**Hand-over note: customer visit, walking research robot**

The customer runs laboratories that study walking and handling in rooms built for people. They want a full-size humanoid robot: two legs, two arms with hands, and a head. Together their sites would take 20 a year.

What they told me:

- **Size:** adult height, between 1.6 and 2.0 m. It walks face-on through a doorway 850 mm clear, and parks in a bay 400 mm deep.
- **Mass:** 85 kg at most, ready to run.
- **Legs:** it walks on level indoor floors and can stand on one foot. It sits on a chair and gets up again, so the hips must bend at least 90° and the knees 120°.
- **Arms:** at least 500 mm from shoulder to wrist, with 3 kg in each hand. The hands must grip ordinary tools.
- **Power:** 57.6 V nominal, to suit their chargers. Two hours on a charge at a mean draw of 430 W. They change the battery themselves with hand tools.
- **Stopping:** one stop button, which a single failed contact must not defeat. When it is pressed, no joint may sag and the hands must keep hold of the load.
- **Gantry:** every site has an overhead gantry for first steps and lifting. Its two slings hook into M8 eye bolts to DIN 580 on the robot.
- **Sensing:** it must see the floor just ahead of its feet and what stands in front of it, and feel how its weight rests on each foot.
- **Surroundings:** dry rooms at 15 to 30 °C with people close by. Drives and electronics stay behind covers that come off for service.

Processes and suppliers are open.

The designer's answer:

## What one foot has to carry

At the limits, 85 kg of robot and 6 kg of load weigh 91 × 9.81 = 893 N. Three cases size the legs:

- **One foot.** With the body leaned over the ankle, the hip roll axis lies about 110 mm to the side of the load line: 893 × 0.11 = 98 N m.
- **Rising from a chair.** The hips start 0.39 m behind the knees: 893 / 2 × 0.39 = 174 N m a knee.
- **Leaning forward.** The load moves toward the toe sensors, 182 mm ahead of the ankle.

## Where the leg's power sits

| Choice | Taken | Alternative, and why it loses |
|---|---|---|
| Knee drive | Screw actuator inside the thigh | A 108 mm rotary unit: its reducer's repeated peak of 178 N m leaves only 4 over the 174 needed |
| Knee joint | Two geared pivots 60 mm apart | One pivot on a 68 mm lever: 2 × 68 × sin 70° = 128 mm of stroke, too long for 210 mm between the drive's pins |
| Skeleton | Milled frame under thin shells | Load-bearing shells: every service would disturb the bearings |
| Shells | Sintered nylon | Moulded: dozens of tools for 20 robots a year |

Steel sectors make the knee's middle link turn half the knee angle. The drive needs 78 mm of stroke, and its lever stays between 54 and 68 mm. At worst it gives 9 kN × 0.0544 / 2 = 245 N m.

## A hip that can sit

A rotary unit in the pelvis turns each leg about the vertical. Two 18 mm struts hang from it and carry the roll shaft. The pitch axis lies about 70 mm ahead of the roll bearings and 63 mm above their axis, so the top of the thigh turns inside the hip opening and the hip bends 110°.

The roll drive hangs from inside the pelvis, so only its lower end shows, under the shell's hem.

The roll shaft is 25 mm steel with a 14 mm bore. With the load over the toe sensors, the front bush sees 893 × 0.193 = 172 N m. On a section modulus of 1,383 mm³ that is 125 MPa, and the roll drive's peak of 3.6 kN × 0.057 m = 205 N m adds 74 MPa of shear: √(125² + 3 × 74²) = 179 MPa, so I use heat-treated 42CrMo4, which yields at about 750. Fatigue at the pin holes is still to be worked out.

## Ankle and foot

Two drives in the calf push and pull on the heel, 54 mm behind the ankle: together for pitch, opposed for roll. This keeps their mass out of the foot. Four 3 kN load cells stand between foot plate and sole plate.

## Waist and arms

Waist, shoulders and hip yaw share one hollow rotary unit with motor, 80:1 strain wave gear, brake and two encoders. Upper arm yaw has a smaller one. Leads pass through the units' middles at waist and arms.

At the waist, eight M4 screws hold the gear ring by friction to 8 × 3 kN × 0.12 × 0.0485 = 140 N m, but the peak is 157. Two dowels in radial slots carry the rest, and the pilot alone centres the ring.

The elbow pin sits near the crook of the arm, so the two hard sleeves fold onto each other along a mitre.

## Hands that keep hold

Each finger has a worm gearmotor at its knuckle, and cords curl the outer joints. The thumb has a second motor that swings it across the palm. Four fingers press with 4 × 1 N m / 0.062 m = 65 N. At a friction of 0.7 on two faces that holds 91 N against the load's 29 N. The worms hold without current.

## Torque, axis by axis

Limb masses are estimates: an arm about 7.3 kg, a leg about 14 kg.

| Axis | Needs, N m | Has, N m |
|---|---|---|
| Hip roll | 98 | 110 rated upright; 102 at the 10° inward that this stance takes; 90 at 20° |
| Hip pitch, straight leg held out | 14 × 9.81 × 0.40 = 55 | 105 rated at 80°; 47 at 110°, so there the knee must bend |
| Hip yaw | no steady load | 45 rated |
| Knee | 174 briefly | 245 peak, 98 rated |
| Ankle pitch | 893 × 0.182 = 163 briefly | 170 peak, 103 rated |
| Ankle roll | 893 × 0.028 = 25 | 40 rated, but not on top of the full pitch torque |
| Waist roll, one loaded arm sideways and the chest leaned 15° | about 67 | 86 rated |
| Waist yaw | no steady load | 86 rated |
| Shoulder pitch and roll | 3 × 9.81 × 0.64 + arm 21 = 40 | 60 rated |
| Elbow, arm yaw | about 14 | 18 rated |
| Forearm roll | about 2.6 | 3 rated |
| Wrist flexion | about 2.4 | 2.7 rated at the middle; 1.1 at 60° |
| Neck pitch | about 1.6 | 1.7 rated |

## Power, stop and leads

Sixteen cells in series give 57.6 V × 15 Ah = 864 Wh, and 864 / 430 = 2.0 h. A full pack stands at 67.2 V, so the charging socket is touch-proof.

Each contact of the stop button opens its own contactor, one in each pole. The spring-applied brakes then close.

Drives in a chain are joined by leads that carry supply and data from plug to plug. They twist inside the hollow units, and draw slack from a bow at the other joints. Limp braids on 1 mm elastic cords curtain the neck, so that they load its small servos little.

## Making twenty a year

| Pieces | Material | Process, and what it asks |
|---|---|---|
| Leg plates, spine, pelvis plate | 7075 | Milled from plate: flat outlines, with most holes square to the faces |
| Hip hubs, knuckles, thigh heads | 7075 | Milled from block; holes in other directions are cut in a jig |
| Waist and shoulder brackets | 6061 | Sawn from stock angle, milled on each leg |
| Roll shafts, drive studs, ankle cross | 42CrMo4 | Turned from heat-treated bar |
| Knee sectors, pivot pins | 16MnCr5 | Case-hardened; bores and pins ground |
| Shells, palms, finger segments | PA12 | Sintered and painted; undercuts are free, walls mostly 2.5 to 3 mm |
| Battery tray, front panel | 6061 | Laser-cut sheet |
| Soles | Natural rubber | Pressed in a two-part mould |

Motors, reducers, linear drives, servos, bearings, battery, computers and sensors are bought.

## Building and opening it

Rotary units are built on the bench. The pelvis plate takes the waist unit, then each hip unit with its leg. Pelvis and leg shells close next. The chest frame with its shells, the arms and the head follow. The eye bolts are screwed in over the shoulder cover, and come out before it.

The hip pitch and calf drives hang on pins, studs and screws, and come out without a press. The knee drive's lower pin has to be pressed out. For the battery, the breastplate's six screws and the back plate's four come out. Its rear plugs are reached through slots in the spine, and the computer's lead is unplugged from the power board; then four more screws free the drawer, which slides forward.

## Check against the brief

| Target | Verdict |
|---|---|
| Height 1.6–2.0 m | Met: 1,796 mm |
| 850 mm doorway | 744 mm across the hands at rest, but not shown in walking: the model's stride spreads the arms past 850 mm. The gait must hold them in, and its sway be added |
| 400 mm bay | Met: 350 mm |
| 85 kg | Met by the sum of the pieces, about 74 kg; 11 kg are left for leads, paint, the larger battery and the stronger drives, to be weighed |
| Walking, one foot | Torque suffices with the weight over the ankle: 98 N m at the hip roll against 102 rated and 3.6 kN × 0.051 m = 184 peak. Missed with it over the toe sensors: at 10° inward the roll drive pushes with 98 / 0.051 = 1,920 N, 0.102 m behind the hip yaw bearing, and 1,920 × 0.102 + 893 × 0.157 = 336 N m tilts this bearing, which is rated for 258. That unit needs an output bearing rated above 336 plus the shocks of walking, and more room in the pelvis. Gait to be tested |
| Hip 90°, knee 120° | Met: 110° and 140°; getting up from a chair to be tested, once the hips' torque for it is worked out |
| Reach 500 mm | Met: about 560 mm |
| 3 kg a hand | Met with the wrist within about 25° of straight; missed at 60°, where its drives' lever shrinks to about 5 mm. They need more than 2.4 / 1.1 = 2.2 times the rated force, which makes the forearm thicker and heavier. Grip on ordinary tools to be tested |
| 57.6 V, 2 h at 430 W | Met with a new battery, no reserve; missed as it ages. To keep 2 h at 80% of its capacity it needs 860 / 0.8 = 1,075 Wh, and a larger drawer; mean draw to be tested |
| Battery change | Met with hand tools, but breastplate and back plate must come off |
| One failed contact | Either contactor breaks the main circuit, but the precharge lead bypasses one: that the stop opens it too isn't shown, and the power board must ensure it |
| No sagging, grip kept | Grip met. Missed at the wrists, which have no brakes; the stronger drives must bring spring-applied ones. The rotary units' brakes hold 128 and 40 N m against about 67 and 14; those of the linear drives and servos are still to be checked against the table above |
| Gantry eye bolts | Met: the eye's 36 mm ring can't pass the 21.5 mm holes in the shoulder cover, and posts 28 mm high would end about 9 mm under it. So they are 45 mm high, stand about 8 mm out of it and carry an eye bolt each. One eye bolt takes 140 kg straight up, more than the whole 91. The slings must hang upright, 224 mm apart, from a spreader bar if the gantry has a single hook: leaning inward, they would press on the head and pull the rings sideways |
| Sensing | Floor camera, head radar and foot load cells fitted; to be tested |
| 15–30 °C, covers | Covers missed at the neck, where only braids screen part of the drives: these need a removable shell that clears the nodding head. Missed too behind hips and ankles, where the roll and calf drives reach out of the shells: these need removable soft covers that follow the legs. Cooling by three fans to be tested |

Other points stay open. A robot with locked joints can still topple, so early trials need the gantry. For later work among people, the stop must first let the robot set both feet down: only after a fixed delay may each contact, on its own, cut the power, and the drives' enable line must hold until then. Near people the robot stays on the slings until this is proven. Elbows and knees close to within about 2 mm and can trap fingers, so they need soft edges or a force limit, which the model lacks. The shin's hem limits how far the foot lifts, to 30°. Software must keep the legs apart: the controller has to refuse any turn or swing inward that would bring their shells within 10 mm of each other. On the slings it must also keep the head within 10° of straight ahead: there a sling passes 112 × cos 10° − 29 × sin 10° = 105 mm from the head's middle plane, and the head's sides reach 93 mm, however it nods, so the sling must be under 24 mm thick. The neck has almost no torque to spare, 1.7 N m against an estimated 1.6: the head must be weighed, and if it needs more, a stronger servo fitted.

The model below still lacks the hip yaw unit's stronger bearing, the stronger wrist drives with brakes, the larger battery, the covers at neck, hips and ankles, the soft edges or force limit at elbows and knees, and the delayed stop, and can't be released before all of them are in it.

design.py (build123d, millimetres) builds the pieces and their assembly, and ends with product, the parts list, where each made piece names the folder of its shop programs. Part 1 of 6:

FILE: design.py
"""A full-size electric humanoid: 30 body axes, six drives in each hand, printed shells on an aluminium frame.

x is the robot's left, -y its front. Limbs are drawn for the left side, each piece about its own link's joint.
"""

import math
from collections import defaultdict
from contextlib import contextmanager
from functools import cache
from types import SimpleNamespace as Sizes

from build123d import *


LEFT, RIGHT = 1, -1
GREEN, SOFT_GREEN, GREY, DARK = "#a6bda3 paint", "#a6bda3 rubber", "#747377 paint", "#29292b paint"
SHELL, SEAM = 2.5, 0.5  # wall of the shells and the gap between them
LEAD, PLAY, TIGHT, GLUE = 0.5, 0.04, 0.02, 0.1  # lead-in chamfer, running play, interference, glue gap in nylon
SLIP = 0.02  # play of a seat that slides by hand
PRESS, SHAFT_FLAT = 0.03, 0.8  # a dowel's hole is reamed so much under its size; depth of the flats on a rotor shaft
PITCH = {2: 0.4, 2.5: 0.45, 3: 0.5, 4: 0.7, 5: 0.8, 6: 1, 8: 1.25}
CLEAR = {2: 2.4, 2.5: 2.9, 3: 3.4, 4: 4.5, 5: 5.5, 6: 6.6, 8: 9}
CAP_HEAD = {2: 3.8, 2.5: 4.5, 3: 5.5, 4: 7, 5: 8.5, 6: 10, 8: 13}  # ISO 4762
SINK = {2.5: 5.2, 3: 6.2, 4: 8, 5: 9.5, 6: 11}  # counterbores, 0.5 deeper than the head
BUTTON_HEAD = {3: (5.7, 1.65), 4: (7.6, 2.2), 5: (9.5, 2.75), 6: (10.5, 3.3), 8: (14, 4.4)}  # ISO 7380
COUNTERSINK = 2.24  # ISO 10642, in diameters
PAN_HEAD = {2.2: (4.2, 1.8), 2.9: (5.5, 2.4), 4.2: (8, 3.1), 4.8: (9.5, 3.7)}  # ISO 7049
PILOT = {2.2: 1.7, 2.9: 2.3, 4.2: 3.3, 4.8: 3.8}

# Skeleton
HIP_X, HIP_Y, HIP_Z = 125, -15, 835  # the yaw axis
ROLL_X, ROLL_Z, HIP_PITCH = 144, 793, (-60, 63)  # the pitch axis lies ahead of the roll bearing and above it, so that the thigh's peak turns inside the hip arch
KNEE_X, KNEE_Y, KNEE_Z, KNEE_SPAN = 159, 3, 474, 60
ANKLE_Y, ANKLE_Z = 10, 97
WAIST_Z = 1095
SHOULDER_X, SHOULDER_Y, SHOULDER_Z = 237, -5, 1372
NECK_Y, NECK_Z, NOD_AHEAD = -5, 1565, 30  # the pitch axis lies ahead of the yaw axis, so that the chin clears the collar
UPPER_ARM, FOREARM, ARM_LEAN, ELBOW_BEND = 323, 243, 10, 12

PELVIS = Pos(0, 0, HIP_Z)
HIP = Pos(HIP_X, HIP_Y, HIP_Z)
HIP_ROLL = Pos(ROLL_X, 0, ROLL_Z)
THIGH = Pos(KNEE_X, KNEE_Y, KNEE_Z)
SHIN = THIGH * Pos(0, 0, -KNEE_SPAN)
FOOT = Pos(KNEE_X, ANKLE_Y, ANKLE_Z)
CHEST = Pos(0, 0, WAIST_Z)
HEAD = Pos(0, NECK_Y, NECK_Z)
NOD = Pos(0, -NOD_AHEAD, 0)
SHOULDER = Pos(SHOULDER_X, SHOULDER_Y, SHOULDER_Z)
DRUM = SHOULDER * Rot(0, -ARM_LEAN, 0)
ARM = DRUM * Pos(0, 0, -UPPER_ARM)
FORE = ARM * Rot(-ELBOW_BEND, 0, 0)
HAND = FORE * Pos(0, 0, -FOREARM)

X, Y, Z = Vector(1, 0, 0), Vector(0, 1, 0), Vector(0, 0, 1)
# Turns that point a piece's z along a link's axis
UP, DOWN, OUT, IN, BACK, FRONT = Rot(0, 0, 0), Rot(180, 0, 0), Rot(0, 90, 0), Rot(0, -90, 0), Rot(-90, 0, 0), Rot(90, 0, 0)

# Rotary units: z = 0 is the output face, and the other z are depths behind it
LARGE = Sizes(
    name="Large", d=108, ring_r=55, wall=12, gap=2, pilot=86, mount_circle=97, mount_screw=4, mount_count=8, mount_length=25,
    output=80, output_r=42, spigot=50, output_circle=70, output_screw=6, output_count=8, output_depth=12, dowel=5,
    ratio=80, gear_end=24, register=86, register_end=34, wave=64, wave_from=22, cable_bore=15, tube=18, shaft_bore=20, collar=28.5,
    bearing="6805", journal=25, race=28.8, seat=37, width=7, lip=33, boss=42, front_bearing=40, boss_end=49.5, rear_bearing=61.5, spring_gap=1.5,
    floor=36, stator=90, air_gap=58, stack_from=40.5, stack_to=56.5, winding=4, rotor_bore=45, rib_end=38, housing_end=63, root=95,
    brake=68, brake_circle=56, brake_from=63.5, brake_end=77.5,
    board_at=80, board=86, board_circle=78, board_screw=2.5, room=90, lid_at=86, length=88, tie_screw=4, tie_length=35, tie_depth=10, output_length=16,
    relief_r=37.5, relief_width=12, lead_hole=7, phase_pitch=14, wire_hole=3, rotor_ring=62,
    socket=(16, 20, 8), socket_r=40, socket_axis=4.5, plug=(12, 8, 6), tail_hole=8,
    grams=dict(ring=480, output=290, wave=114, stator=230, rotor=70, brake=170, disc=20))
MEDIUM = Sizes(
    name="Medium", d=70, ring_r=36, wall=8, gap=1.5, pilot=54, mount_circle=62, mount_screw=3, mount_count=6, mount_length=18,
    output=48, output_r=25, spigot=26, output_circle=38, output_screw=4, output_count=6, output_depth=8, dowel=3,
    ratio=100, gear_end=17, register=50, register_end=18.5, wave=42, wave_from=10.5, cable_bore=9, tube=11, shaft_bore=13, collar=19.5,
    bearing="6803", journal=17, race=19.9, seat=26, width=5, lip=23, boss=29, front_bearing=19.5, boss_end=26.5, rear_bearing=40.5, spring_gap=1,
    floor=20.5, stator=54, air_gap=34, stack_from=27, stack_to=37, winding=3, rotor_bore=19.5, rib_end=27.5, housing_end=42, root=60,
    brake=43, brake_circle=36, brake_from=42.5, brake_end=56,
    board_at=58.5, board=54, board_circle=48, board_screw=2, room=55, lid_at=65, length=67, tie_screw=3, tie_length=35, tie_depth=11, output_length=10,
    relief_r=24, relief_width=7, lead_hole=3.5, phase_pitch=9, wire_hole=1.6, rotor_ring=42,
    socket=(11, 16, 9), socket_r=26, socket_axis=5.5, plug=(8, 6, 5), tail_hole=5.5,
    grams=dict(ring=180, output=100, wave=40, stator=70, rotor=20, brake=70, disc=8))
BOARD, SPIGOT_HEIGHT, LID, TIE_ANGLES, BOARD_ANGLES = 1.6, 3, 1.5, (90, 210, 330), (30, 150, 270)
FLUTE, FLUTE_WALL, BRAKE_SCREW, LIP, SPRING_STRIP, ROTOR_FLANGE = 13, 2.2, 3, 0.8, 0.3, 4
SNAP, SNAP_WIRE, SNAP_GROOVE, SNAP_DEPTH = 1, 1.75, 1.1, 0.4  # snap rings: thickness and radial width, their grooves' width and depth
SHAFT_SEAL, TUBE_SEAL, SEAL_BITE = (LARGE.journal, LARGE.lip, 4), (LARGE.tube, 24, 3), 0.1  # the large units' lip seals: shaft, bore, width
ENCODER_GAP, SENSOR_EDGE = 0.5, 2.5  # from the rotor's encoder ring to brake and board; from the board's hole to the middle of the output's sensor
OUTPUT_RING, OUTPUT_RING_GAP = 3.5, 0.3  # the output's encoder ring: its length, and its gap in the board's hole
BRAKE_LEAD = -12  # the brake's lead passes the encoder ring in a pocket of the shield, and meets the board at this angle
RING_DOWEL, RING_DOWEL_LENGTH = 5, 16  # two carry the reaction torque of a waist unit
SLOT_LENGTH, SLOT_WIDTH, SLOT_PLACE = 6, RING_DOWEL + 2 * PLAY, 0.02  # their slots in the link are radial, so that the pilot alone centres the gear ring
TIE_STUD, COVER_POST = 40, 10  # in place of the tie screws of the shoulder roll units
CABLE_HOLE = LARGE.cable_bore  # in the frame, for the large units' grommet
NECK_SERVO = Sizes(d=43, length=31, horn=28, horn_circle=20, back_circle=34, bore=8, pilot=12)
ROLL_SERVO = Sizes(d=53, length=38, horn=32, horn_circle=22, back_circle=42, bore=9, pilot=14)

# Hip, about the roll axis. Two struts hang from a hub on the yaw unit, and carry the block in which the knuckle rolls
STRUT, STRUT_PIN, STRUT_ENDS = 18, 6, (9, 16)  # the ends reach so far beyond the cross pins
STRUTS = {"front": ((-20, 2, 133), (29, 28, 0)), "rear": ((-7, 41, 133), (29, 51, 0))}  # where the upper and the lower cross pin pass
YAW_FACE, HUB, HUB_BOSS, HUB_PIN_DEPTH = 108, 28, 18, 33
ROLL_SHAFT, ROLL_SHAFT_BORE, ROLL_BUSH, ROLL_PIN, ROLL_PINS, ROLL_SHAFT_ENDS = 25, 14, (21, 1.5), 8, (-10, 74), (-26, 82)
KNUCKLE_HALF, KNUCKLE_BACK, ROLL_HUB_R, LEVER_WIDTH = 20, 10, 19, 16
BLOCK_Y = (KNUCKLE_BACK + ROLL_BUSH[1] + 0.1, ROLL_PINS[1] - LEVER_WIDTH / 2 - ROLL_BUSH[1] - 0.1)
DRIVE_X, DRIVE_EYE, PITCH_STUD, STUD_SHANK, STUD_COLLAR = -56, 14, (-5, 31), 18, 22  # both hip drives work in this plane
STUD_ROOT = LEAD  # the fillet between a drive stud's shank and collar lies in the lead-in of its bore
ROLL_BALL, ROLL_BALL_Z, BALL_STUD = 18, 13, (18, 12)  # the stud's height to the ball's centre, and its thread
ROLL_STROKE, PITCH_STROKE = 60, 125
HIP_YAW, HIP_ABDUCTION, HIP_FLEXION = (-30, 35), (-20, 30), (-30, 110)

# Leg frame, about the upper knee pivot for the thigh and the lower one for the shin
PLATE_IN, PLATE = 36, 10
PLATE_OUT = PLATE_IN + PLATE
PITCH_ON_THIGH = (HIP_PITCH[0] - KNEE_Y, ROLL_Z + HIP_PITCH[1] - KNEE_Z)
ROOT, TIGHT_ROOT = 3, 1.5  # the brackets' fillets
KNEE_PIN, KNEE_PIN_BORE, ANKLE_PIN, LINK_PIN, PIN_BORE, TAIL, BARREL_R = 20, 13, 15, 12, 8.5, 48, 29
HEAD_ARM, HEAD_HALF, HEAD_SCREWS = ROLL_X - KNEE_X + KNUCKLE_HALF + 1.3, 14, (242, 257, 272)
DRIVE_TOP, PITCH_AXLE, AXLE = (-33, 251), (-1, 78), 16  # where the knee drive hangs, and where the hip pitch drive stands
KNEE_LEVER, KNEECAP_SCREW = (-53, 42), (-44, -22)
SECTOR_MODULE, SECTOR_TEETH, SECTOR_WIDTH, BACKLASH = 4, 15, 20, 0.2
CHEEK_IN, CHEEK, CHEEK_EAR, NEEDLE_D, NEEDLE_WIDTH = 10.2, 25, 9, 26, 20
WEB_LENGTH, WEB, WEB_SCREWS = 130, 8, (-50, 0, 50)
THIGH_WEB, SHIN_WEB = (18, 155), (-19, -135)
PIN_SCREW, PIN_THREAD, PIN_WASHER, AXLE_WASHER = 5, 11, (5.3, 15, 0, 1.2), (5.3, 20, 0, 1.5)  # DIN 9021, and a wider repair washer
GUARD_HALF, GUARD_R, GUARD_WRAP, GUARD_X, GUARD_SEAT = 24, 37.5, 23, 18, 22
LEAD_X, LEAD_WAY, LEAD_BEND, BRIDGE, KNEE_NOTCH = 29.5, 8, 25, 12, 37  # the calf's lead passes behind the barrels, under a bridge and in a notch of both shells
ANKLE_ON_SHIN = (ANKLE_Y - KNEE_Y, ANKLE_Z - KNEE_Z + KNEE_SPAN)
CALF_X, HEEL_PIN, CROSS, CROSS_D, TRUNNION, LUG, LUG_WIDTH = 20, (54, 3), 28, 36, 12, 14, 24
LUG_FACE, HEEL_BASE = CROSS / 2 + 1.1, (39.5, 18)  # a bush's flange lies between lug and cross; the heel lug's base: its rear end, and its height at the front
ANKLE_SPACER = 20
CROSS_FLAT = PLATE_IN - 1.1 - ANKLE_SPACER
KNEE_STROKE, CALF_STROKE, KNEE_NOSE = 80, 80, 28
THIGH_LUGS, SHIN_LUGS = ((-20, 138, -42), (8, 226, -2)), ((23, -100, 14), (22, -200, 14))  # screw y, z and seam y
THIGH_STRAP = (16, 222)  # on the inner side the hip pitch drive is in the way, and a strap reaches past it
LUG_DROP, LUG_X = 13, 52
SOLE, BACKING, CELL_D, CELL, CELL_SCREW, FOOT_PLATE = 12, 3, 26, 14, 6, 10
SOLE_RIB, SOLE_RIB_HEIGHT = 5, 11
SOLE_TOP = SOLE - ANKLE_Z
FOOT_DECK = SOLE_TOP + BACKING + CELL + FOOT_PLATE
CELLS = ((-28, -182), (28, -182), (-24, 36), (24, 36))
LUG_SCREWS = [(x, y) for y in (-22, -8, 32) for x in (-6.5, 6.5)]  # one row for the toe lug, two for the heel lug
FOOT_AMPLIFIER, FOOT_AMPLIFIER_Y, FOOT_AMPLIFIER_FEET = (32, 26, 10), -75, ((-12, 0), (12, 0))
COVER_LUGS = {"toe": ((-50.5, -108), (50.5, -108), (0, -203)), "upper": ((-47, -60), (47, -60)), "heel": ((-41, -12), (41, -12), (0, 53))}
# Knee and ankle caps: base, face, height, sunk field
KNEE_CAPS, ANKLE_CAP, ELBOW_CAP = {"inner": (58, 46, 44, 39), "outer": (58, 46, 28, 39)}, (56, 52, 15, 45), (46, 32, 16, 25)
CAP_BAR, CAP_SUNK, CAP_TURN, CAP_THREAD, ELBOW_CAP_THREAD = 0.4, 2.5, 20, 9, 12
CAP_HUB, CAP_ROOF, CAP_WALL, CAP_TAPER = 12, 4, 2, 18  # the caps are hollow round a hub
KNEE_BEND, ANKLE_LIFT, ELBOW_FOLD = 140, 30, 120

# Skin. A row is z, middle x, half width, front y, rear y, fullness (2 is an ellipse) and how much wider the front is than the rear.
THIGH_ROWS = ((8, -7, 69, -83, 56, 2.2), (66, -11, 75, -92, 61, 2.2), (126, -16, 83, -101, 67, 2.1), (186, -19, 88, -106, 72, 2.1),
              (246, -21, 90, -107, 75, 2.1), (306, -23, 91, -105, 76, 2.1), (366, -27, 89, -99, 77, 2.1), (428, -32, 85, -91, 75, 2.1))
THIGH_TOP = ((-140, 413), (-82, 417, 12), (-70, 378, 60), (-52, 322, 10), (120, 314), (120, 470), (-140, 470))
THIGH_LEAN = 25  # the front half is drawn as it lies in the powder bed
THIGH_SCOOP = ((-104, 400), (-100, 256, 24), (36, 256, 30), (48, 400))  # room for struts and roll drive when the leg swings back
THIGH_SEAM = ((-42, -20), (-42, 138, 6), (-2, 164, 6), (-2, 470))
SHIN_ROWS = ((-330, 0, 67, -71, 71, 2.1), (-309, 0, 65, -68, 69, 2.1), (-284, 0, 63, -64, 67, 2.1), (-254, 0, 60, -59, 66, 2.1), (-214, 0, 62, -55, 72, 2.1),
             (-164, 0, 66, -55, 81, 2.1), (-114, 0, 73, -59, 88, 2.1), (-74, 0, 75, -62, 88, 2.1), (-34, 0, 68, -61, 75, 2.1), (-4, 0, 62, -59, 66, 2.1))
SHIN_CUFF = ((-326, 0, 71.5, -81, 77, 2.1), (-290, 0, 64, -64.5, 67.8, 2.1))  # the hem flares from a crease at the top of its notch
SHIN_SEAM = ((6, -360), (6, -280, 100), (14, -232, 100), (14, -80, 100), (4, -25, 40), (4, 20))
THIGH_GROOVE, SHIN_GROOVE, GROOVE_DEPTH = 6, 3, 1.2  # they run along the seams
THIGH_RIM, THIGH_NOTCH, SHIN_RIM, SHIN_NOTCH, SHIN_HEM, ANKLE_NOTCH = 17, (23, 49), -13, (13.5, -44), -321, (14, -294)
FOOT_ROWS = ((-90, 0, 61, -220, 68, 2.8, 0.12), (-62, 0, 59, -219, 65, 2.8, 0.12), (-44, 0, 54, -200, 62, 2.6, 0.1),
             (-32, 0, 46, -150, 60, 2.5, 0), (-22, 0, 39, -108, 58, 2.5, 0), (-6, 0, 29, -86, 52, 2.4, 0))
TOE_ROWS = ((-90, 0, 66, -220, -20, 2.5), (-66, 0, 66, -221, -22, 2.5), (-50, 0, 61, -212, -34, 2.4), (-38, 0, 51, -196, -52, 2.3),
            (-28, 0, 33, -170, -78, 2.2), (-24, 0, 8, -138, -110, 2))  # the toe cap is a bulb of its own, over the upper
COLLAR_LINE = ((-74, 10), (-74, -11), (-50, -11, 30), (-20, -17, 60), (110, -19), (110, 10))
ANKLE_DISH, ANKLE_WELL = (31, 15, 25), (13, -34)  # radius, drop and floor of the dish in which an ankle cap rolls; the notch for the heel lug
SOLE_ROW = (0, 66, -224.5, 72, 2.8, 0.12)
TOE_CAP = ((-260, -100), (-86, -100), (-85, -48, 30), (-124, -10), (-260, -10))
TOE_VENTS = ((-94, -55, 4), (-92, -63, 4), (-92, -71, 4), (-104, -66, 7))
HEEL_CAP = ((-44, -100), (110, -100), (110, -56), (10, -57, 60), (-32, -64, 14))
WELT = (1.5, 4)  # a bead along the sole, on toe and heel cap: how far it stands out, and its height
TREADS, TREAD, TOE_GUARD = range(-180, 60, 24), 3, (-208, -73)
KNEECAP_SIDE = ((-24, 44), (-86, 44), (-95, 0, 200), (-97, -54), (-61, -102), (-36, -102), (-24, -68))
KNEECAP_FACE = ((-20, 50), (-20, 0), (-14, -54), (-12, -70), (-12, -110), (12, -110), (12, -70), (14, -54), (20, 0), (20, 50))
KNEECAP_WIDTH = 44

# Pelvis, about the middle between the hips
PELVIS_DECK = YAW_FACE + LARGE.gap  # underside of the pelvis plate
WAIST_FACE = PELVIS_DECK + LARGE.wall + LARGE.gap
WAIST_RISE, WAIST_BACK, WAIST_TOP = WAIST_Z - HIP_Z - WAIST_FACE, 56, 62
PELVIS_EARS, EAR = {"front": (62, -68), "rear": (24, 96)}, 14
ANCHOR_Y, ANCHOR, ANCHOR_HALF, ANCHOR_SCREW, ANCHOR_BALL = 68, 16, 43, 32, (80, 46)  # the hip roll drives hang from it
IMU_Y, IMU_FEET, IMU_FEED = 64.5, ((-11, 0), (11, 0)), (56, 41)
JUNCTION, JUNCTION_FEET, JUNCTION_Y = (76, 28, 26), ((-26, 0), (26, 0)), -68
GATEWAY, GATEWAY_EARS, GATEWAY_AT, GATEWAY_FLANGE = (46, 36, 12), (-28, 28), (-112, 110), 3
PELVIS_ROWS = ((-48, 0, 170, -30, 100, 2.5), (-37, 0, 178, -59, 110, 2.5), (-18, 0, 185, -85, 120, 2.5), (15, 0, 189, -108, 126, 2.5),
               (65, 0, 189.5, -119, 129, 2.5), (140, 0, 189.5, -123, 130, 2.5), (195, 0, 186, -124, 125, 2.5), (235, 0, 180, -123, 118, 2.5))
PELVIS_TOP = ((0, 179), (60, 180, 150), (132, 203, 200), (175, 224, 30), (220, 226), (220, 300))
HIP_ARCH = ((6, -80), (42, -3, 60), (44, 36, 60), (68, 66, 40), (140, 85, 150), (180, 83, 30), (230, 50), (230, -80))
HIP_ARCH_SIDE = ((-200, -90), (200, -90), (200, 58), (35, 58, 60), (-18, 85, 60), (-70, 92), (-200, 92))
PELVIS_SEAM, CROTCH_END, PELVIS_HEM, RIM = 40, 8, 58, 12
ARCH_STEP = (4, 5)  # the rim of the hip openings is stepped: width and depth
CAMERA_BLOCK, CAMERA_Y, CAMERA_Z, CAMERA = (22, 10, 32), -122, 147, (8, 22)
BAND_ROWS = ((170, 0, 153, -123, 123, 2.15), (215, 0, 149, -123, 123, 2.15), (250, 0, 135, -123, 123, 2.05), (284, 0, 124, -123, 123, 2))
BAND_SEAM, BELLY_SEAM, BELLY_TABS = 20, 36, ((46, -30), (46, 80))
BAND_TOP = ((0, 199), (52, 200, 40), (74, 222, 60), (88, 252, 40), (118, 277, 40), (160, 279), (160, 320))

# Chest, about the waist's roll axis
BELLY_ROWS = ((-70, 0, 118, -118, 118, 2), (20, 0, 118, -118, 118, 2), (62, 0, 123, -116, 108, 2), (95, 0, 117, -112, 100, 2), (155, 0, 100, -112, 90, 2))
BELLY_TOP, BELLY_HEM, BELLY_RIM = ((0, 136), (16, 135), (62, 98), (140, 88), (140, 200)), -63, 90
CHEST_ROWS = ((58, 0, 146, -108, 105, 2.2), (109, 0, 169, -123, 125, 2.2), (155, 0, 184, -129, 133, 2.2), (215, 0, 190, -130, 135, 2.3),
              (272, 0, 189, -124, 130, 2.3), (315, 0, 180, -116, 118, 2.4), (338, 0, 165, -99, 102, 2.4), (356, 0, 138, -72, 88, 2.3),
              (375, 0, 108, -52, 78, 2.2), (396, 0, 64, -35, 62, 2))
ARMHOLE = ((200, 174), (184, 179, 20), (151, 213, 150), (124, 244, 60), (112, 323))
BREAST = ((0, 134), (50, 90, 70), (130, 79, 200), (200, 75), *ARMHOLE, (58, 324), (0, 314))
BACK_PLATE = ((0, 70), (200, 70), *ARMHOLE, (0, 323))
YOKE_ROWS = ((320, 0, 176, -113, 119, 2.45), (344, 0, 157, -93, 104, 2.45), (362, 0, 136, -70, 91, 2.4), (377, 0, 110, -49, 79, 2.3), (387, 0, 82, -32, 68, 2.2), (393, 0, 50, -14, 52, 2))
YOKE_PLAN = ((0, -60), (46, -60), (56, -120), (104, -106, 20), (134, -44, 40), (134, 50, 30), (100, 130), (0, 130))
PLATE_WALL, COWL_UNDER, BREAST_EDGE, BACK_EDGE, RIDGE = 3, 3.6, -21, -8, (3, 2.5)
BREAST_STUDS, BACK_STUDS, YOKE_STUDS = ((-44, 153), (-44, 123), (-41, 96)), ((84, 160), (74, 104)), ((100, 56), (44, 84))
HORN, RECESS_R = ((80, 135), (76, 175)), 71.5
COLLAR_ROWS = ((308, 0, 70, -101, 60, 2.2), (345, 0, 68, -93, 57, 2.2), (390, 0, 69, -86, 57, 2.2), (456, 0, 73, -85, 62, 2.2))
COLLAR_TOP = ((-120, 385), (-68, 389, 60), (-35, 418, 80), (10, 441, 80), (90, 448), (90, 480), (-120, 480))
# Chest frame and electrics
SHOULDER_RISE, SHOULDER_FACE = SHOULDER_Z - WAIST_Z, 120
FRAME_X, FRAME_FRONT, FRAME_LOW, FRAME_TOP = SHOULDER_FACE - LARGE.gap - LARGE.wall / 2, -62, 137, 333
SPINE_Y, SPINE, DECK, SHEET = WAIST_BACK + LARGE.gap, 10, 6, 2
WAIST_YAW_SEAT, WAIST_ROLL_SEAT = Pos(0, 0, LARGE.wall + LARGE.gap), Pos(0, SPINE_Y, WAIST_RISE) * BACK  # the units' output faces, on pelvis plate and waist bracket
SPINE_BACK, DECK_TOP = SPINE_Y + SPINE, FRAME_TOP + DECK
SPINE_SCREWS, PANEL_SCREWS, DECK_SCREWS, TRAY_SCREWS = (150, 205, 308), (150, 222), (-47, 39), (-40, 20)
COWL_WELLS, COWL_POST, COLLAR_LUGS = ((-15, 160), (40, 160)), (86, 14), ((-54, -5), (54, -5), (0, 28))
BATTERY, BATTERY_FEET = (210, 84, 114), ((-85, -28), (85, -28), (-85, 28), (85, 28))
COMPUTER, COMPUTER_FEET, COMPUTER_Z = (100, 70, 30), ((-35, -23), (35, -23), (-35, 23), (35, 23)), 266
CONVERTER, CONVERTER_FEET, CONVERTER_Z = (90, 46, 18), ((-36, 0), (36, 0)), 190
POWER_BOARD, POWER_HOLES, POWER_Z, STANDOFF = (130, 80), ((-60, -35), (60, -35), (-60, 35), (60, 35)), 180, 6
POWER_STUDS = ((36, -28), (-36, -28), (7, 32), (-7, 32))  # plus and minus from the battery, and to the legs
FUSE_PEGS = ((52, -12.6), (-52, -12.6), (-53.25, 15.4), (-41, 18))  # of the blade holders: left arm, right arm, neck, braking resistor
CONTACTOR, CONTACTOR_FEET, CONTACTOR_AT = (34, 40, 36), ((0, -13), (0, 13)), (30, 252)
FAN, FAN_FEET, FAN_AT = (40, 40, 10), ((-16, -16), (16, 16)), (78, 262)
NECK_STRIP, NECK_STRIP_FEET, NECK_STRIP_AT, NECK_FEED = (14, 78, 12), ((0, -33), (0, 33)), (38, -7), (20, 34)
DUMP, DUMP_FEET, DUMP_Z, DUMP_FEED = (50, 16, 16), ((-20, 0), (20, 0)), 112, (-34, 126)  # the braking resistor
LIFT_Y, LIFT_THREAD, LIFT_STUD = 24, 15, 30  # two posts stand out of holes in the yoke, and carry the eye bolts by which a gantry tethers or lifts the robot
LIFT_POST, LIFT_NECK, LIFT_FLATS, POST_THREAD = (20, 45), (15, 7), (17, 6), 10
EYE_THREAD = 15  # the post's top takes a DIN 580 M8 eye bolt
EYE_SHANK, EYE_COLLAR, EYE_RING = 13, (20, 6), (36, 20, 8)  # its shank's length, its collar's diameter and height, its ring's diameters and thickness
STOP_Z, STOP_Y, PANEL_FEED = 296, 112, (66, 236)
PORT_X, PORT_Y, PORT_Z = 40, 112, 104  # the main switch on the left, the charging socket on the right

# Head, about the yaw axis at the height of the pitch axis
NECK_WALL, NECK_FACE, HELMET_WEB = 6, -13, 8
NECK_RISE = NECK_Z - WAIST_Z - DECK_TOP - NECK_SERVO.length
HELMET_ROWS = ((-50, 0, 72, -113, 80, 2.6), (5, 0, 78, -116, 97, 2.6), (55, 0, 83, -123, 104, 2.6), (115, 0, 86, -129, 106, 2.6), (165, 0, 85, -126, 104, 2.6),
               (197, 0, 77, -114, 90, 2.5), (218, 0, 58, -90, 60, 2.3), (229, 0, 26, -52, 16, 2.1), (231, 0, 8, -30, -8, 2))
HELMET_HEM = ((-150, -42), (-90, -37, 60), (4, 5, 300), (130, 46), (130, -80), (-150, -80))
TEMPLE = ((-90, -60), (-86, -5, 150), (-108, 95, 150), (-87, 160, 80), (-14, 198, 90), (66, 184, 50), (84, 110, 120), (62, 10), (62, -60))
TEMPLE_WINDOW = ((-56, 50, 20), (24, 50, 20), (36, 150, 20), (-54, 140, 20))
TEMPLE_STUDS = ((34, 34), (44, 60), (54, 87), (61, 118), (55, 152), (36, 175), (9, 181), (-20, 177), (-48, 162), (-68, 142), (-84, 117),
                (-93, 90), (-91, 62), (-85, 35), (-78, 9), (-76, -17))
TEMPLE_RISE, HELMET_SCREWS, HEAD_COMPUTER_Z, RADAR_AT = 7, ((-24, 124), (24, 124)), 72, (-54, 124)
RADAR_FEET = ((0, -6), (0, 6))
HEAD_FAN, HEAD_DUCT, HEAD_VENTS = (6, 86, 146), 37, ((-14, 9), (-7, 14), (0, 15), (7, 14), (14, 9))  # air comes in under the hem, and leaves at the back
STRAND, STRAND_PITCH, STRAND_LOOP, STRAND_R = 7, 9, 152, 25
# Between the two rows of leads, strands curtain the neck: limp hollow braids, each gathered on a thin elastic cord that the neck servos can stretch.
STRAND_BRAID, STRAND_CORD, STRAND_FREE = 220, 1, 125  # the braid's length when pulled straight; the cord's diameter, and its free length between the knots
# Each is knotted through a shelf in the collar and one in the helmet: z, half width, front, rear
STRAND_RINGS, STRAND_ANGLES, SHELF = ((-101, 46, -66, 46), (45, 63, -82, 68)), range(-70, 71, 10), 3
WEB_WINDOW = ((-24, 136, 6), (30, 136, 6), (42, 196, 12), (-36, 196, 12))  # for the strands' slack

# Shoulder and arm, about the drum's centre and the elbow
DRUM_R, DRUM_HALF, DRUM_FLAT = 82, 27, -67.5
DRUM_TREAD_R, DRUM_TREAD_RISE, DRUM_BLOCKS = 87, 4, 16
DRUM_SWING = 94.5  # room for the drum in the armpit
BEZEL_R, COVER_R, BEZEL_Y, COVER_Y = 68, 62, 49, 45
ROLL_BACK, ARM_TOP, DRUM_RING_R, DRUM_SCREWS = 54, 68, 64, (119, (10, 90, 170))
SOCKET_SCREWS, YOKE_FEED, YOKE_NECK = (0, 180, 270), 46, 26
ARM_FACE, ARM_LEG, ARM_LEG_WALL, ARM_LEG_HALF, ARM_LEG_END = UPPER_ARM - ARM_TOP, 36, 10, 19, 154
ARM_LAP, SLEEVE_POSTS = ((-11, 160), (11, 160), (-11, 172), (11, 172)), (192, 232)
ARM_ROWS = ((18, 0, 46, -62, 39, 2.1), (47, 1, 48, -63, 42, 2.1), (87, 2, 55, -63, 48, 2.1), (127, 3, 59, -64, 52, 2.1),
            (167, 5, 60, -65, 55, 2.1), (208, 6, 60, -66, 58, 2.1), (258, 8, 60, -67, 60, 2.1))
ARM_HEM, ARM_RIM, ARM_BAND, BAND_RIVET, LINK_SLOT = 26, 250, (224, 9), (22, 238), (20.5, 108, -39)
# The elbow turns on a pin in the foot of the curved link, close to the crook, so that the hard sleeves fold onto each other along a mitre
ELBOW_PIVOT, ELBOW_PIN, ELBOW_MITRE, ELBOW_LEVER = (-42, 19), 10, 38, (36, 48)  # the lever's length, and its angle on the forearm
ELBOW_DRIVE_TOP, DRIVE_DOWEL, ELBOW_STROKE = (0, 164), 8, 65
LINK_ARC, LINK_WIDTH, LINK_GROOVE = (19, 44, 96), 36, (10, 9)  # centre and radius of its front; width and depth of the groove in each side
LINK_WEB, LINK_WEB_FROM, LINK_FOOT, LINK_TOP = 18, 114, 16, 178
FORE_HATCH, HATCH_SCREWS = ((26, -208, 10), (26, -94, 10)), ((0, -203), (0, -100))  # the hatch behind the forearm
FORE_ROWS = ((-216, -3, 46, -45, 45, 2), (-200, -2, 45, -44, 44, 2), (-168, -1, 43, -42, 42, 2), (-128, 0, 46, -45, 43, 2), (-87, 0, 51, -53, 48, 2),
             (-46, 1, 56, -60, 53, 2.1), (-24, 1, 54, -60, 51, 2.2), (0, 0, 52, -61, 48, 2.3), (28, 0, 49, -60, 42, 2.3))
FORE_RIM, FORE_RING, FORE_STEP, CUFF_END, CUFF_R, CAP_SEAT, CAP_SPIGOT = 15, (-50, -40), 2, -226, 31, 48, 18
FORE_FOOT, FORE_PLATE, FORE_TAIL, FORK_IN, FORK, FORK_SCREWS = 56, 8, 41, LINK_WIDTH / 2 + 1.1, 6, (-30, -21, 21)
CARRIER_TOP = -FORE_FOOT - ROLL_SERVO.length
RAIL_IN, RAIL, RAIL_HALF, RAIL_SCREW, CARRIER_HEAD = 15, 6, 8, 12.5, 8
WRIST_ROD, WRIST_TOP, WRIST_END = (-RAIL_IN - RAIL / 2, 22), -110, (-11, 15)  # the drives' upper ends on the carrier, and their lower ones on the palm
CROSS_HALF, WRIST_BALL, DEVIATION, FLEXION = 5, 9, 30, 60
HAND_BOARD, HAND_HOLES, HAND_BOARD_Z, HAND_SPACER, ARM_PLUG_PEG = (28, 92), ((0, -42), (0, 42)), -158, 4, (6, 2.32)

# Hand, about the wrist's centre
PALM_ROWS = ((-76, 1, 18, -33, 54, 3), (-54, -2, 25, -37, 56, 2.6), (-30, -2, 26, -39, 55, 2.5), (-12, -1, 24.5, -36, 44, 2.25), (2, 0, 24, -33, 33, 2.1),
             (15, 0, 22, -29, 29, 2), (24, 0, 16, -22, 22, 2))  # its crown is a ball that turns in the cuff
KNUCKLE_X, KNUCKLE_Z, FINGERS = 4, -86, {"index": -21, "middle": 0, "ring": 21, "little": 42}
FINGER_CURL, KNUCKLE_SPARE = (62, 80, 53), 7
KNUCKLE_KEY, CORD, CORD_WAY, CORD_KNOT, NYLON_PRESS = 5, 0.8, 2.4, 20, 0.08
# Rubber pads on the gripping faces, and for each segment its pad and how far from the root this lies
PAD, PAD_SUNK, PALM_PAD_AT = 1.5, 0.6, (-27.4, 14, -47)
PADS = {"Long finger pad": (12, 22), "Short finger pad": (10, 8), "Thumb pad": (15, 11), "Palm pad": (34, 28)}
SEGMENT_PADS = {"Finger": (("Long finger pad", 23.5), ("Short finger pad", 14.2), ("Short finger pad", 14.5)), "Thumb": (("Thumb pad", 19), ("Thumb pad", 19))}
# Segments: length, width, thickness at root and at tip, slot at the root, tongue at the tip, the cords' distance from the middle
FINGER = ((46, 19, 19, 17, 12.4, 8, 3.6), (27, 18, 17, 16, 8.4, 8, 3.6), (16, 17, 16, 15, 8.4, 0, 3.6))
THUMB = ((37, 27, 24, 22, 12.4, 10, 7), (21, 25, 22, 19, 10.4, 0, 7))
THUMB_REACH, SWING_LEAN, SWING_R = 100, 35, 10  # the thumb swings so far that it faces the index finger; its motor leans into the palm
KEY_MOUTH, KEY_MOUTH_FROM = 15, 24  # the way for the thumb's key opens sideways before it runs out of the palm
THUMB_SWING, THUMB_ROOT, THUMB_LEAN, THUMB_CURL, THUMB_STOP, THUMB_SPAN = (-14, -27, -33), (-12, -60, -40), 20, (32, 10), 8, (-57, 3)
THUMB_ROWS = ((-32, -12, 13.5, -73, -45, 2.8), (-22, -12, 14, -72, -35, 2.6), (-12, -12, 14, -68, -27, 2.4), (-5.5, -12, 12, -61, -26, 2.2), (-1.5, -12, 6, -50, -30, 2))
GEARBOX, GEARBOX_SCREW, MOTOR_END, PALM_LEAD = (12, 16, 18), 14, 36, (12, 15)


# ---- Sketching and feature helpers

def belt(*wheels):
    """A face whose edge runs anticlockwise round wheels (u, v, r): a negative r is a hollow, 0 a sharp corner."""
    runs = []
    for a, b in zip(wheels, wheels[1:] + wheels[:1]):
        span = Vector(b[:2]) - Vector(a[:2])
        out = span.normalized().rotate(Axis.Z, -math.degrees(math.acos((a[2] - b[2]) / span.length)))
        runs.append((Vector(a[:2]) + out * a[2], Vector(b[:2]) + out * b[2]))
    edges = []
    for (came, end), (start, on) in zip(runs[-1:] + runs, runs):
        if (start - end).length > 1e-6:
            edges.append(Edge.make_tangent_arc(end, end - came, start))
        edges.append(Edge.make_line(start, on))
    return Face(Wire(edges))


def contour(*corners):
    """A face through corners (u, v); a third number rounds that corner."""
    if sum(a[0] * b[1] - a[1] * b[0] for a, b in zip(corners, corners[1:] + corners[:1])) < 0:
        corners = corners[::-1]
    wheels = []
    for before, here, after in zip(corners[-1:] + corners, corners, corners[1:] + corners[:1]):
        p, r = Vector(here[:2]), here[2] if len(here) > 2 else 0
        a, b = (Vector(before[:2]) - p).normalized(), (Vector(after[:2]) - p).normalized()
        centre = p + (a + b) * (r / a.cross(b).length) if r else p
        wheels.append((centre.X, centre.Y, math.copysign(r, b.cross(a).Z)))
    return belt(*wheels)


def panel(width, height, r):
    return contour(*((i * width / 2, k * height / 2, r) for i, k in ((-1, -1), (1, -1), (1, 1), (-1, 1))))


def segment_of(r, chord):
    """What a chord at height v = chord leaves above it of a circle."""
    half = math.sqrt(r * r - chord * chord)
    return Face(Wire([Edge.make_three_point_arc((half, chord), (0, r), (-half, chord)), Edge.make_line((-half, chord), (half, chord))]))


def both_sides(*corners):
    """The corners of a right half, followed by their mirror images."""
    return (*corners, *((-u, *rest) for u, *rest in corners[::-1] if u))


def keyhole(r, length, neck, root=8):
    """A disc at the origin with a stem of half width neck toward +v."""
    if neck == r:
        return belt((0, 0, r), (neck, length, 0), (-neck, length, 0))
    v = math.sqrt((r + root) ** 2 - (neck + root) ** 2) + 0.5
    return belt((0, 0, r), (neck + root, v, -root), (neck, length, 0), (-neck, length, 0), (-neck - root, v, -root))


def along_x(face, x0=-300, x1=300):
    return Solid.extrude(Plane.YZ.offset(x0) * face, (x1 - x0, 0, 0))


def along_y(face, y0=-300, y1=300):
    return Solid.extrude(Plane.XZ.offset(-y0) * face, (0, y1 - y0, 0))


def along_z(face, z0, z1):
    return Solid.extrude(Plane.XY.offset(z0) * face, (0, 0, z1 - z0))


def block(x0, x1, y0, y1, z0, z1):
    return Solid.make_box(abs(x1 - x0), y1 - y0, z1 - z0, Plane((min(x0, x1), y0, z0)))


def rod(place, d, z0, z1):
    return Solid.make_cylinder(d / 2, z1 - z0, Plane((0, 0, z0))).moved(place)


def spun(*corners):
    """A solid of revolution about z through corners (r, z); a third number chamfers that corner."""
    points = []
    for before, here, after in zip(corners[-1:] + corners, corners, corners[1:] + corners[:1]):
        p = Vector(here[0], 0, here[1])
        points += [p + (Vector(q[0], 0, q[1]) - p).normalized() * here[2] for q in (before, after)] if len(here) > 2 else [p]
    return Solid.revolve(Face(Wire.make_polygon(points)), 360, Axis.Z)


def frame(origin, x, z):
    return Plane(origin, x_dir=x, z_dir=z).location


def cut(*tools):
    add(list(tools), mode=Mode.SUBTRACT)


def keep(tool):
    add(tool, mode=Mode.INTERSECT)


def around(place, d, angles):
    return [place * Rot(0, 0, angle) * Pos(d / 2, 0) for angle in angles]


def spaced(count):
    """Angles of a bolt circle that leaves the top free for a dowel or a tie screw."""
    return [90 + (k + 0.5) * 360 / count for k in range(count)]


def holes(places, d, depth, above=0):
    """Plain holes, into the work along each place's -z."""
    cut(*(rod(place, d, -depth, above) for place in places))


def tapped(places, d, depth):
    """Blind threads, each with the deeper hole that is drilled for it."""
    core, floor = (d - PITCH[d]) / 2, -depth - 2 * PITCH[d]
    hole = spun((0, 0), (d / 2, 0), (d / 2, -depth), (core, -depth), (core, floor), (0, floor))
    cut(*(hole.moved(place) for place in places))


def sunk(places, d, depth):
    """Counterbored holes for cap screws."""
    holes(places, CLEAR[d], depth)
    holes(places, SINK[d], d + 0.5)


def bore(place, d, depth):
    """A bore with a lead-in at its mouth."""
    cut(spun((0, 0), (d / 2 + LEAD, 0), (d / 2, -LEAD), (d / 2, -depth), (0, -depth)).moved(place))


def handed(part, side):
    return part if side == LEFT else mirror(part, about=Plane.YZ)


def evenly(rows, count):
    """Rows at even steps, on curves that pass through the given ones and never overshoot them."""
    steps = [math.hypot(b[0] - a[0], max(abs(v - u) for u, v in zip(a[1:5], b[1:5]))) for a, b in zip(rows, rows[1:])]
    rates = [[(v - u) / h for u, v in zip(a, b)] for a, b, h in zip(rows, rows[1:], steps)]
    slopes = [rates[0], *([2 * p * q / (p + q) if p * q > 0 else 0 for p, q in zip(a, b)] for a, b in zip(rates, rates[1:])), rates[-1]]
    out = []
    for i in range(count):
        s, k = i * sum(steps) / (count - 1), 0
        while k < len(steps) - 1 and s > steps[k]:
            s, k = s - steps[k], k + 1
        t, h = s / steps[k], steps[k]
        out.append([(1 + 2 * t) * (1 - t) ** 2 * a + t * (1 - t) ** 2 * h * p + t * t * (3 - 2 * t) * b + t * t * (t - 1) * h * q
                    for a, b, p, q in zip(rows[k], rows[k + 1], slopes[k], slopes[k + 1])])
    return out


def girth(z, x, half, front, rear, full, egg=0):
    """The closed outline of one row, in a left and a right half."""
    points = []
    for k in range(24):
        c, s = -math.sin(k * math.pi / 12), math.cos(k * math.pi / 12)
        r = (abs(c) ** full + abs(s) ** full) ** (-1 / full)
        points.append(Vector(x + half * r * c * (1 - egg * r * s), (front + rear) / 2 + (rear - front) / 2 * r * s, z))
    return Wire([Edge.make_spline(half, tangents=[X * way * abs(half[1].X - x), -X * way * abs(half[-2].X - x)], parameters=list(range(13)), scale=False)
                 for half, way in ((points[:13], -1), (points[12:] + points[:1], 1))])


@cache
def skin(rows, under=0, count=14):
    """The smooth solid through the rows, or the one that lies so far under its surface."""
    rows, sections = evenly(rows, count), []
    for k, (z, x, half, front, rear, *shape) in enumerate(rows):
        a, b = rows[max(k - 1, 0)], rows[min(k + 1, count - 1)]
        slopes = [way * (b[i] - a[i]) / (b[0] - a[0]) for i, way in ((2, 1), (3, -1), (4, 1))]
        rise = under * math.sin(math.atan(sum(slopes) / 3))
        grow = [slope * rise - under * math.hypot(1, slope) for slope in slopes]
        sections.append(girth(z + rise, x, half + grow[0], front - grow[1], rear + grow[2], *shape))
    return Solid.make_loft(sections)


def on_skin(solid, start, way):
    """Where a line first meets a skin, with z pointing out of it."""
    point, normal = min(solid.find_intersection_points(Axis(start, way)), key=lambda hit: (hit[0] - Vector(start)).length)
    return Plane(point, z_dir=normal).location


# ---- Standard parts

@cache
def make_cap_screw(d, length):
    with BuildPart() as screw:
        add(spun((0, d), (CAP_HEAD[d] / 2, d), (CAP_HEAD[d] / 2, 0), (d / 2, 0), (d / 2, -length), (0, -length)))
        with BuildSketch(Plane.XY.offset(d)):
            RegularPolygon(0.4 * d, 6, major_radius=False)
        extrude(amount=-0.55 * d, mode=Mode.SUBTRACT)
    return screw.part


@cache
def make_button_screw(d, length):
    head, high = BUTTON_HEAD[d]
    with BuildPart() as screw:
        add(spun((0, high), (0.4 * d, high), (head / 2, 0.2 * high), (head / 2, 0), (d / 2, 0), (d / 2, -length), (0, -length)))
        with BuildSketch(Plane.XY.offset(high)):
            RegularPolygon(0.3 * d, 6, major_radius=False)
        extrude(amount=-0.6 * high, mode=Mode.SUBTRACT)
    return screw.part


@cache
def make_countersunk_screw(d, length):
    head = COUNTERSINK * d / 2
    with BuildPart() as screw:
        add(spun((0, 0), (head, 0), (d / 2, d / 2 - head), (d / 2, -length), (0, -length)))
        with BuildSketch():
            RegularPolygon(d / 3, 6, major_radius=False)
        extrude(amount=-0.4 * d, mode=Mode.SUBTRACT)
    return screw.part

@cache
def make_set_screw(d, length):
    with BuildPart() as screw:
        add(spun((0, 0), (d / 2, 0), (d / 2, -length, 0.12 * d), (0, -length)))
        with BuildSketch():
            RegularPolygon(d / 4, 6, major_radius=False)
        extrude(amount=-0.6 * d, mode=Mode.SUBTRACT)
    return screw.part


@cache
def make_tapping_screw(d, length):
    head, high = PAN_HEAD[d]
    with BuildPart() as screw:
        add(spun((0, high), (0.32 * head, high), (head / 2, 0.5 * high), (head / 2, 0), (d / 2, 0), (d / 2, 0.5 * d - length), (0.3 * d, -length), (0, -length)))
        with BuildSketch(Plane.XY.offset(high)):
            Rectangle(0.5 * head, 0.12 * head)
            Rectangle(0.12 * head, 0.5 * head)
        extrude(amount=-0.5 * high, mode=Mode.SUBTRACT)
    return screw.part


@cache
def make_dowel(d, length):
    with BuildPart() as dowel:
        add(spun((0, 0), (d / 2, 0, d / 10), (d / 2, length, d / 10), (0, length)))
    return dowel.part


@cache
def make_stud(d, length):
    with BuildPart() as stud:
        add(spun((0, 0), (d / 2, 0, d / 8), (d / 2, -length, d / 8), (0, -length)))
    return stud.part


@cache
def make_ring(inner, outer, z0, z1):
    """A bearing ring, a bush or a magnet ring."""
    with BuildPart() as ring:
        add(spun((inner / 2, z0), (outer / 2, z0), (outer / 2, z1), (inner / 2, z1)))
    return ring.part


def make_flanged_bush(bore, length, wall=1):
    """It lies on its flange, which is as thick as its wall."""
    r, flange = bore / 2, bore / 2 + 2 + 2 * wall
    with BuildPart() as bush:
        add(spun((r, -wall), (flange, -wall), (flange, 0), (r + wall, 0), (r + wall, length - wall), (r, length - wall)))
    return bush.part


def make_hex_post(d, flats, length):
    with BuildPart() as post:
        with BuildSketch():
            RegularPolygon(flats / 2, 6, major_radius=False)
            Circle(d / 2, mode=Mode.SUBTRACT)
        extrude(amount=length)
    return post.part


def make_wave_spring(u):
    """It stands on z = 0, and is 0.2 higher than its gap."""
    r, rise = u.seat / 2 - 0.2, u.spring_gap + 0.2 - SPRING_STRIP
    wave = [(k * r, z) for k, z in ((-1.05, rise), (-0.7, 0), (-0.6, 0), (-0.05, rise), (0.05, rise), (0.6, 0), (0.7, 0), (1.05, rise))]
    with BuildPart() as spring:
        add(make_ring(u.lip - 1, 2 * r, 0, 2 * u.spring_gap))
        keep(along_y(contour(*wave, *((x, z + SPRING_STRIP) for x, z in wave[::-1]))))
    return spring.part


def make_snap_ring(inner):
    with BuildPart() as ring:
        add(make_ring(inner, inner + 2 * SNAP_WIRE, 0, SNAP))
        cut(block(-1.5, 1.5, -inner, 0, 0, SNAP))
    return ring.part


def make_lip_seal(shaft, seat, width):
    """It lies on its back, and its lip points along z, to the grease or the dirt."""
    lip, rim = shaft / 2, seat / 2 + TIGHT
    with BuildPart() as seal:
        add(spun((lip + 0.5, 0), (rim, 0), (rim, width), (rim - 0.8, width), (rim - 0.8, 0.8), (lip + 1.2, 0.8), (lip + 0.8, width - 0.5), (lip - SEAL_BITE, width - 1.1)))
    return seal.part


def make_o_ring(u):
    r = u.room / 2
    with BuildPart() as ring:
        add(spun((r, -0.5, 0.3), (r + 1, -0.5, 0.3), (r + 1, 0.5, 0.3), (r, 0.5, 0.3)))
    return ring.part


def make_bearing_ring(u, which):
    middle, half, track = u.width / 2, u.width / 8, u.race - u.width / 7
    with BuildPart() as ring:
        if which == "inner":
            add(make_ring(u.journal, u.race, 0, u.width))
            cut(make_ring(track - 0.2, u.seat, middle - half - 0.1, middle + half + 0.1))
        else:
            add([make_ring(u.race + 0.5, u.seat, 0, u.width), make_ring(track, u.seat, middle - half, middle + half)])
    return ring.part


def make_unit_box(width, depth, high, feet=()):
    """A bought module that stands on z = 0, with M3 threads in its underside."""
    with BuildPart() as box:
        with BuildSketch():
            RectangleRounded(width, depth, min(width, depth) / 12)
        extrude(amount=high)
        if feet:
            holes([Pos(x, y) * DOWN for x, y in feet], 3, min(high, 7))
    return box.part


# ---- Rotary unit

def mount_places(u, place):
    return around(place, u.mount_circle, spaced(u.mount_count))


def output_places(u, place):
    return around(place, u.output_circle, spaced(u.output_count))


def dowel_place(u, place):
    return place * Pos(0, u.output_circle / 2)


def unit_seat(u, place, dowelled=False):
    """In a link: the bore and the screw holes for a unit whose output face is at place. dowelled: and the slots for its ring dowels."""
    bore(place * Pos(0, 0, -u.gap - u.wall) * DOWN, u.pilot + PLAY, u.wall)
    sunk(mount_places(u, place * Pos(0, 0, -u.gap)), u.mount_screw, u.wall)
    if dowelled:
        with BuildSketch(mode=Mode.PRIVATE) as slots:
            with PolarLocations(u.mount_circle / 2, 2):
                SlotOverall(SLOT_LENGTH, SLOT_WIDTH)
        cut(*(along_z(face, -u.gap - u.wall, -u.gap).moved(place) for face in slots.sketch.faces()))


def seat_tolerances(u, place):
    """Of a dowelled seat: the slots' flanks, from the face that the gear ring lies on and from the pilot bore."""
    at = lambda x, y, depth: [round(v, 2) + 0 for v in (place * Pos(x, y, -u.gap - depth)).position]
    r, middle = u.mount_circle / 2, u.wall / 2
    flanks = [at(x, y, middle) for x in (r, -r) for y in (SLOT_WIDTH / 2, -SLOT_WIDTH / 2)]
    return {"general": "ISO 2768-mK", "datums": [at(0, r, u.wall), at(0, (u.pilot + PLAY) / 2, middle), flanks[0]],
            "features": [{"at": flank, "place": SLOT_PLACE} for flank in flanks]}


def output_seat(u, place, wall, flush=True):
    """In a link: the spigot bore, screw holes and dowel hole for the output face at place."""
    bore(place * DOWN, u.spigot, wall)
    screws = output_places(u, place * Pos(0, 0, wall))
    holes(screws, CLEAR[u.output_screw], wall)
    if flush:
        holes(screws, SINK[u.output_screw], u.output_screw + 0.5)
    holes([dowel_place(u, place * Pos(0, 0, wall))], u.dowel + 0.1, wall)


def make_gear_ring(u):
    """The reducer's fixed part: the circular spline, the crossed roller bearing's outer ring and the lip seal."""
    flange, inner = -u.gap - u.wall, u.output / 2 + 0.1
    with BuildPart() as ring:
        add(spun((inner, -u.gap), (u.pilot / 2, -u.gap, LEAD), (u.pilot / 2, flange), (u.d / 2, flange, LEAD), (u.d / 2, -u.gear_end), (u.register / 2, -u.gear_end),
                 (u.register / 2, -u.register_end, LEAD), (u.wave / 2 + 0.5, -u.register_end), (u.wave / 2 + 0.5, flange - 0.1), (inner, flange - 0.1)))
        holes(mount_places(u, Pos(0, 0, flange)), CLEAR[u.mount_screw], u.gear_end)
        if u is LARGE:
            holes(around(Pos(0, 0, flange), u.mount_circle, range(45, 360, 90)), RING_DOWEL, u.gear_end)
    return ring.part


def make_gear_output(u):
    """The reducer's output flange with its spigot."""
    spigot, back, tube = (u.spigot - TIGHT) / 2, -u.gap - u.wall, (u.tube - TIGHT) / 2
    with BuildPart() as output:
        add(spun((tube, SPIGOT_HEIGHT), (spigot, SPIGOT_HEIGHT, LEAD), (spigot, 0), (u.output / 2, 0, LEAD), (u.output / 2, back),
                 (u.wave / 2, back), (u.wave / 2, 1 - u.register_end), (u.wave / 2 - 1, 1 - u.register_end), (u.wave / 2 - 1, back), (tube, back)))
        holes(output_places(u, UP), u.output_screw, u.output_depth)
        holes([dowel_place(u, UP)], u.dowel, u.dowel)
    return output.part


def shaft_seat(u, play=0):
    """A hub's bore, with the flat by which the rotor shaft drives it."""
    return rod(UP, u.journal + play, -u.length, 0) - block(-20, 20, (u.journal + play) / 2 - SHAFT_FLAT, 20, -u.length, 0)


def spring_floor(u):
    return u.rear_bearing + u.width + u.spring_gap


def flat_lengths(u):
    """Of the rotor shaft's flats, at the reducer's end and at the brake's."""
    return u.register_end - u.wave_from - 0.5, u.board_at - 1 - spring_floor(u) - LIP


def make_gear_input(u):
    """The wave generator. The large one has a nose for the seal that runs on the cable tube."""
    with BuildPart() as hub:
        add(rod(UP, u.wave - 2.4, 1 - u.register_end, -u.wave_from))
        cut(shaft_seat(u, -TIGHT))
        if u is LARGE:
            add(make_ring(TUBE_SEAL[1], u.collar, -u.wave_from, TUBE_SEAL[2] - u.wave_from))
    return hub.part


def flutes(u, angles, start=0):
    """They run along a unit's outside from this depth on, and leave a cooling rib round the screw at each angle."""
    r, circle, angles = (u.root + FLUTE) / 2, u.mount_circle / 2, sorted(angle % 360 for angle in angles)
    spare = math.degrees(math.acos((r * r + circle * circle - (FLUTE / 2 + FLUTE_WALL + u.tie_screw / 2) ** 2) / (2 * r * circle)))
    with BuildSketch(Plane.XY.offset(-u.length), mode=Mode.PRIVATE) as slots:
        for a, b in zip(angles, [*angles[1:], angles[0] + 360]):
            if b - a > 2 * spare + 1:
                SlotArc(Edge.make_circle(r, start_angle=a + spare, end_angle=b - spare), FLUTE)
    return [Solid.extrude(face, (0, 0, u.length - start)) for face in slots.sketch.faces()]


def bore_groove(u):
    """Diameter and both flanks of the groove behind the front bearing; its spare width lies under the bearing."""
    flank = -u.front_bearing - u.width - SNAP
    return u.seat + 2 * SNAP_DEPTH, flank, flank + SNAP_GROOVE


def shaft_groove(u):
    """The same of the groove ahead of it."""
    flank = SNAP - u.front_bearing
    return u.journal - 2 * SNAP_DEPTH, flank - SNAP_GROOVE, flank


def make_housing(u):
    """The front bearing takes the wave generator's thrust both ways: its outer ring lies between the lip and a snap ring."""
    r, seat, front = u.d / 2, (u.seat + SLIP) / 2, -u.register_end - 0.2
    with BuildPart() as housing:
        add(spun((u.register / 2, -u.gear_end, LEAD), (r, -u.gear_end), (r, -u.housing_end), (u.stator / 2 + TIGHT, -u.housing_end, LEAD),
                 (u.stator / 2 + TIGHT, -u.stack_from), (u.stator / 2 - 2, -u.stack_from), (u.stator / 2 - 2, -u.floor), (u.boss / 2, -u.floor),
                 (u.boss / 2, -u.boss_end), (seat, -u.boss_end, LEAD), (seat, -u.front_bearing), (u.lip / 2, -u.front_bearing), (u.lip / 2, front, 0.3), (u.register / 2, front)))
        cut(rod(UP, *bore_groove(u)))
        cut(*flutes(u, (*spaced(u.mount_count), *TIE_ANGLES)))
        cut(*flutes(u, TIE_ANGLES, u.rib_end))
        tapped(mount_places(u, Pos(0, 0, -u.gear_end)), u.mount_screw, 2.5 * u.mount_screw)
        tapped([p * DOWN for p in around(Pos(0, 0, -u.housing_end), u.mount_circle, TIE_ANGLES)], u.tie_screw, u.tie_depth + 1)
    return housing.part
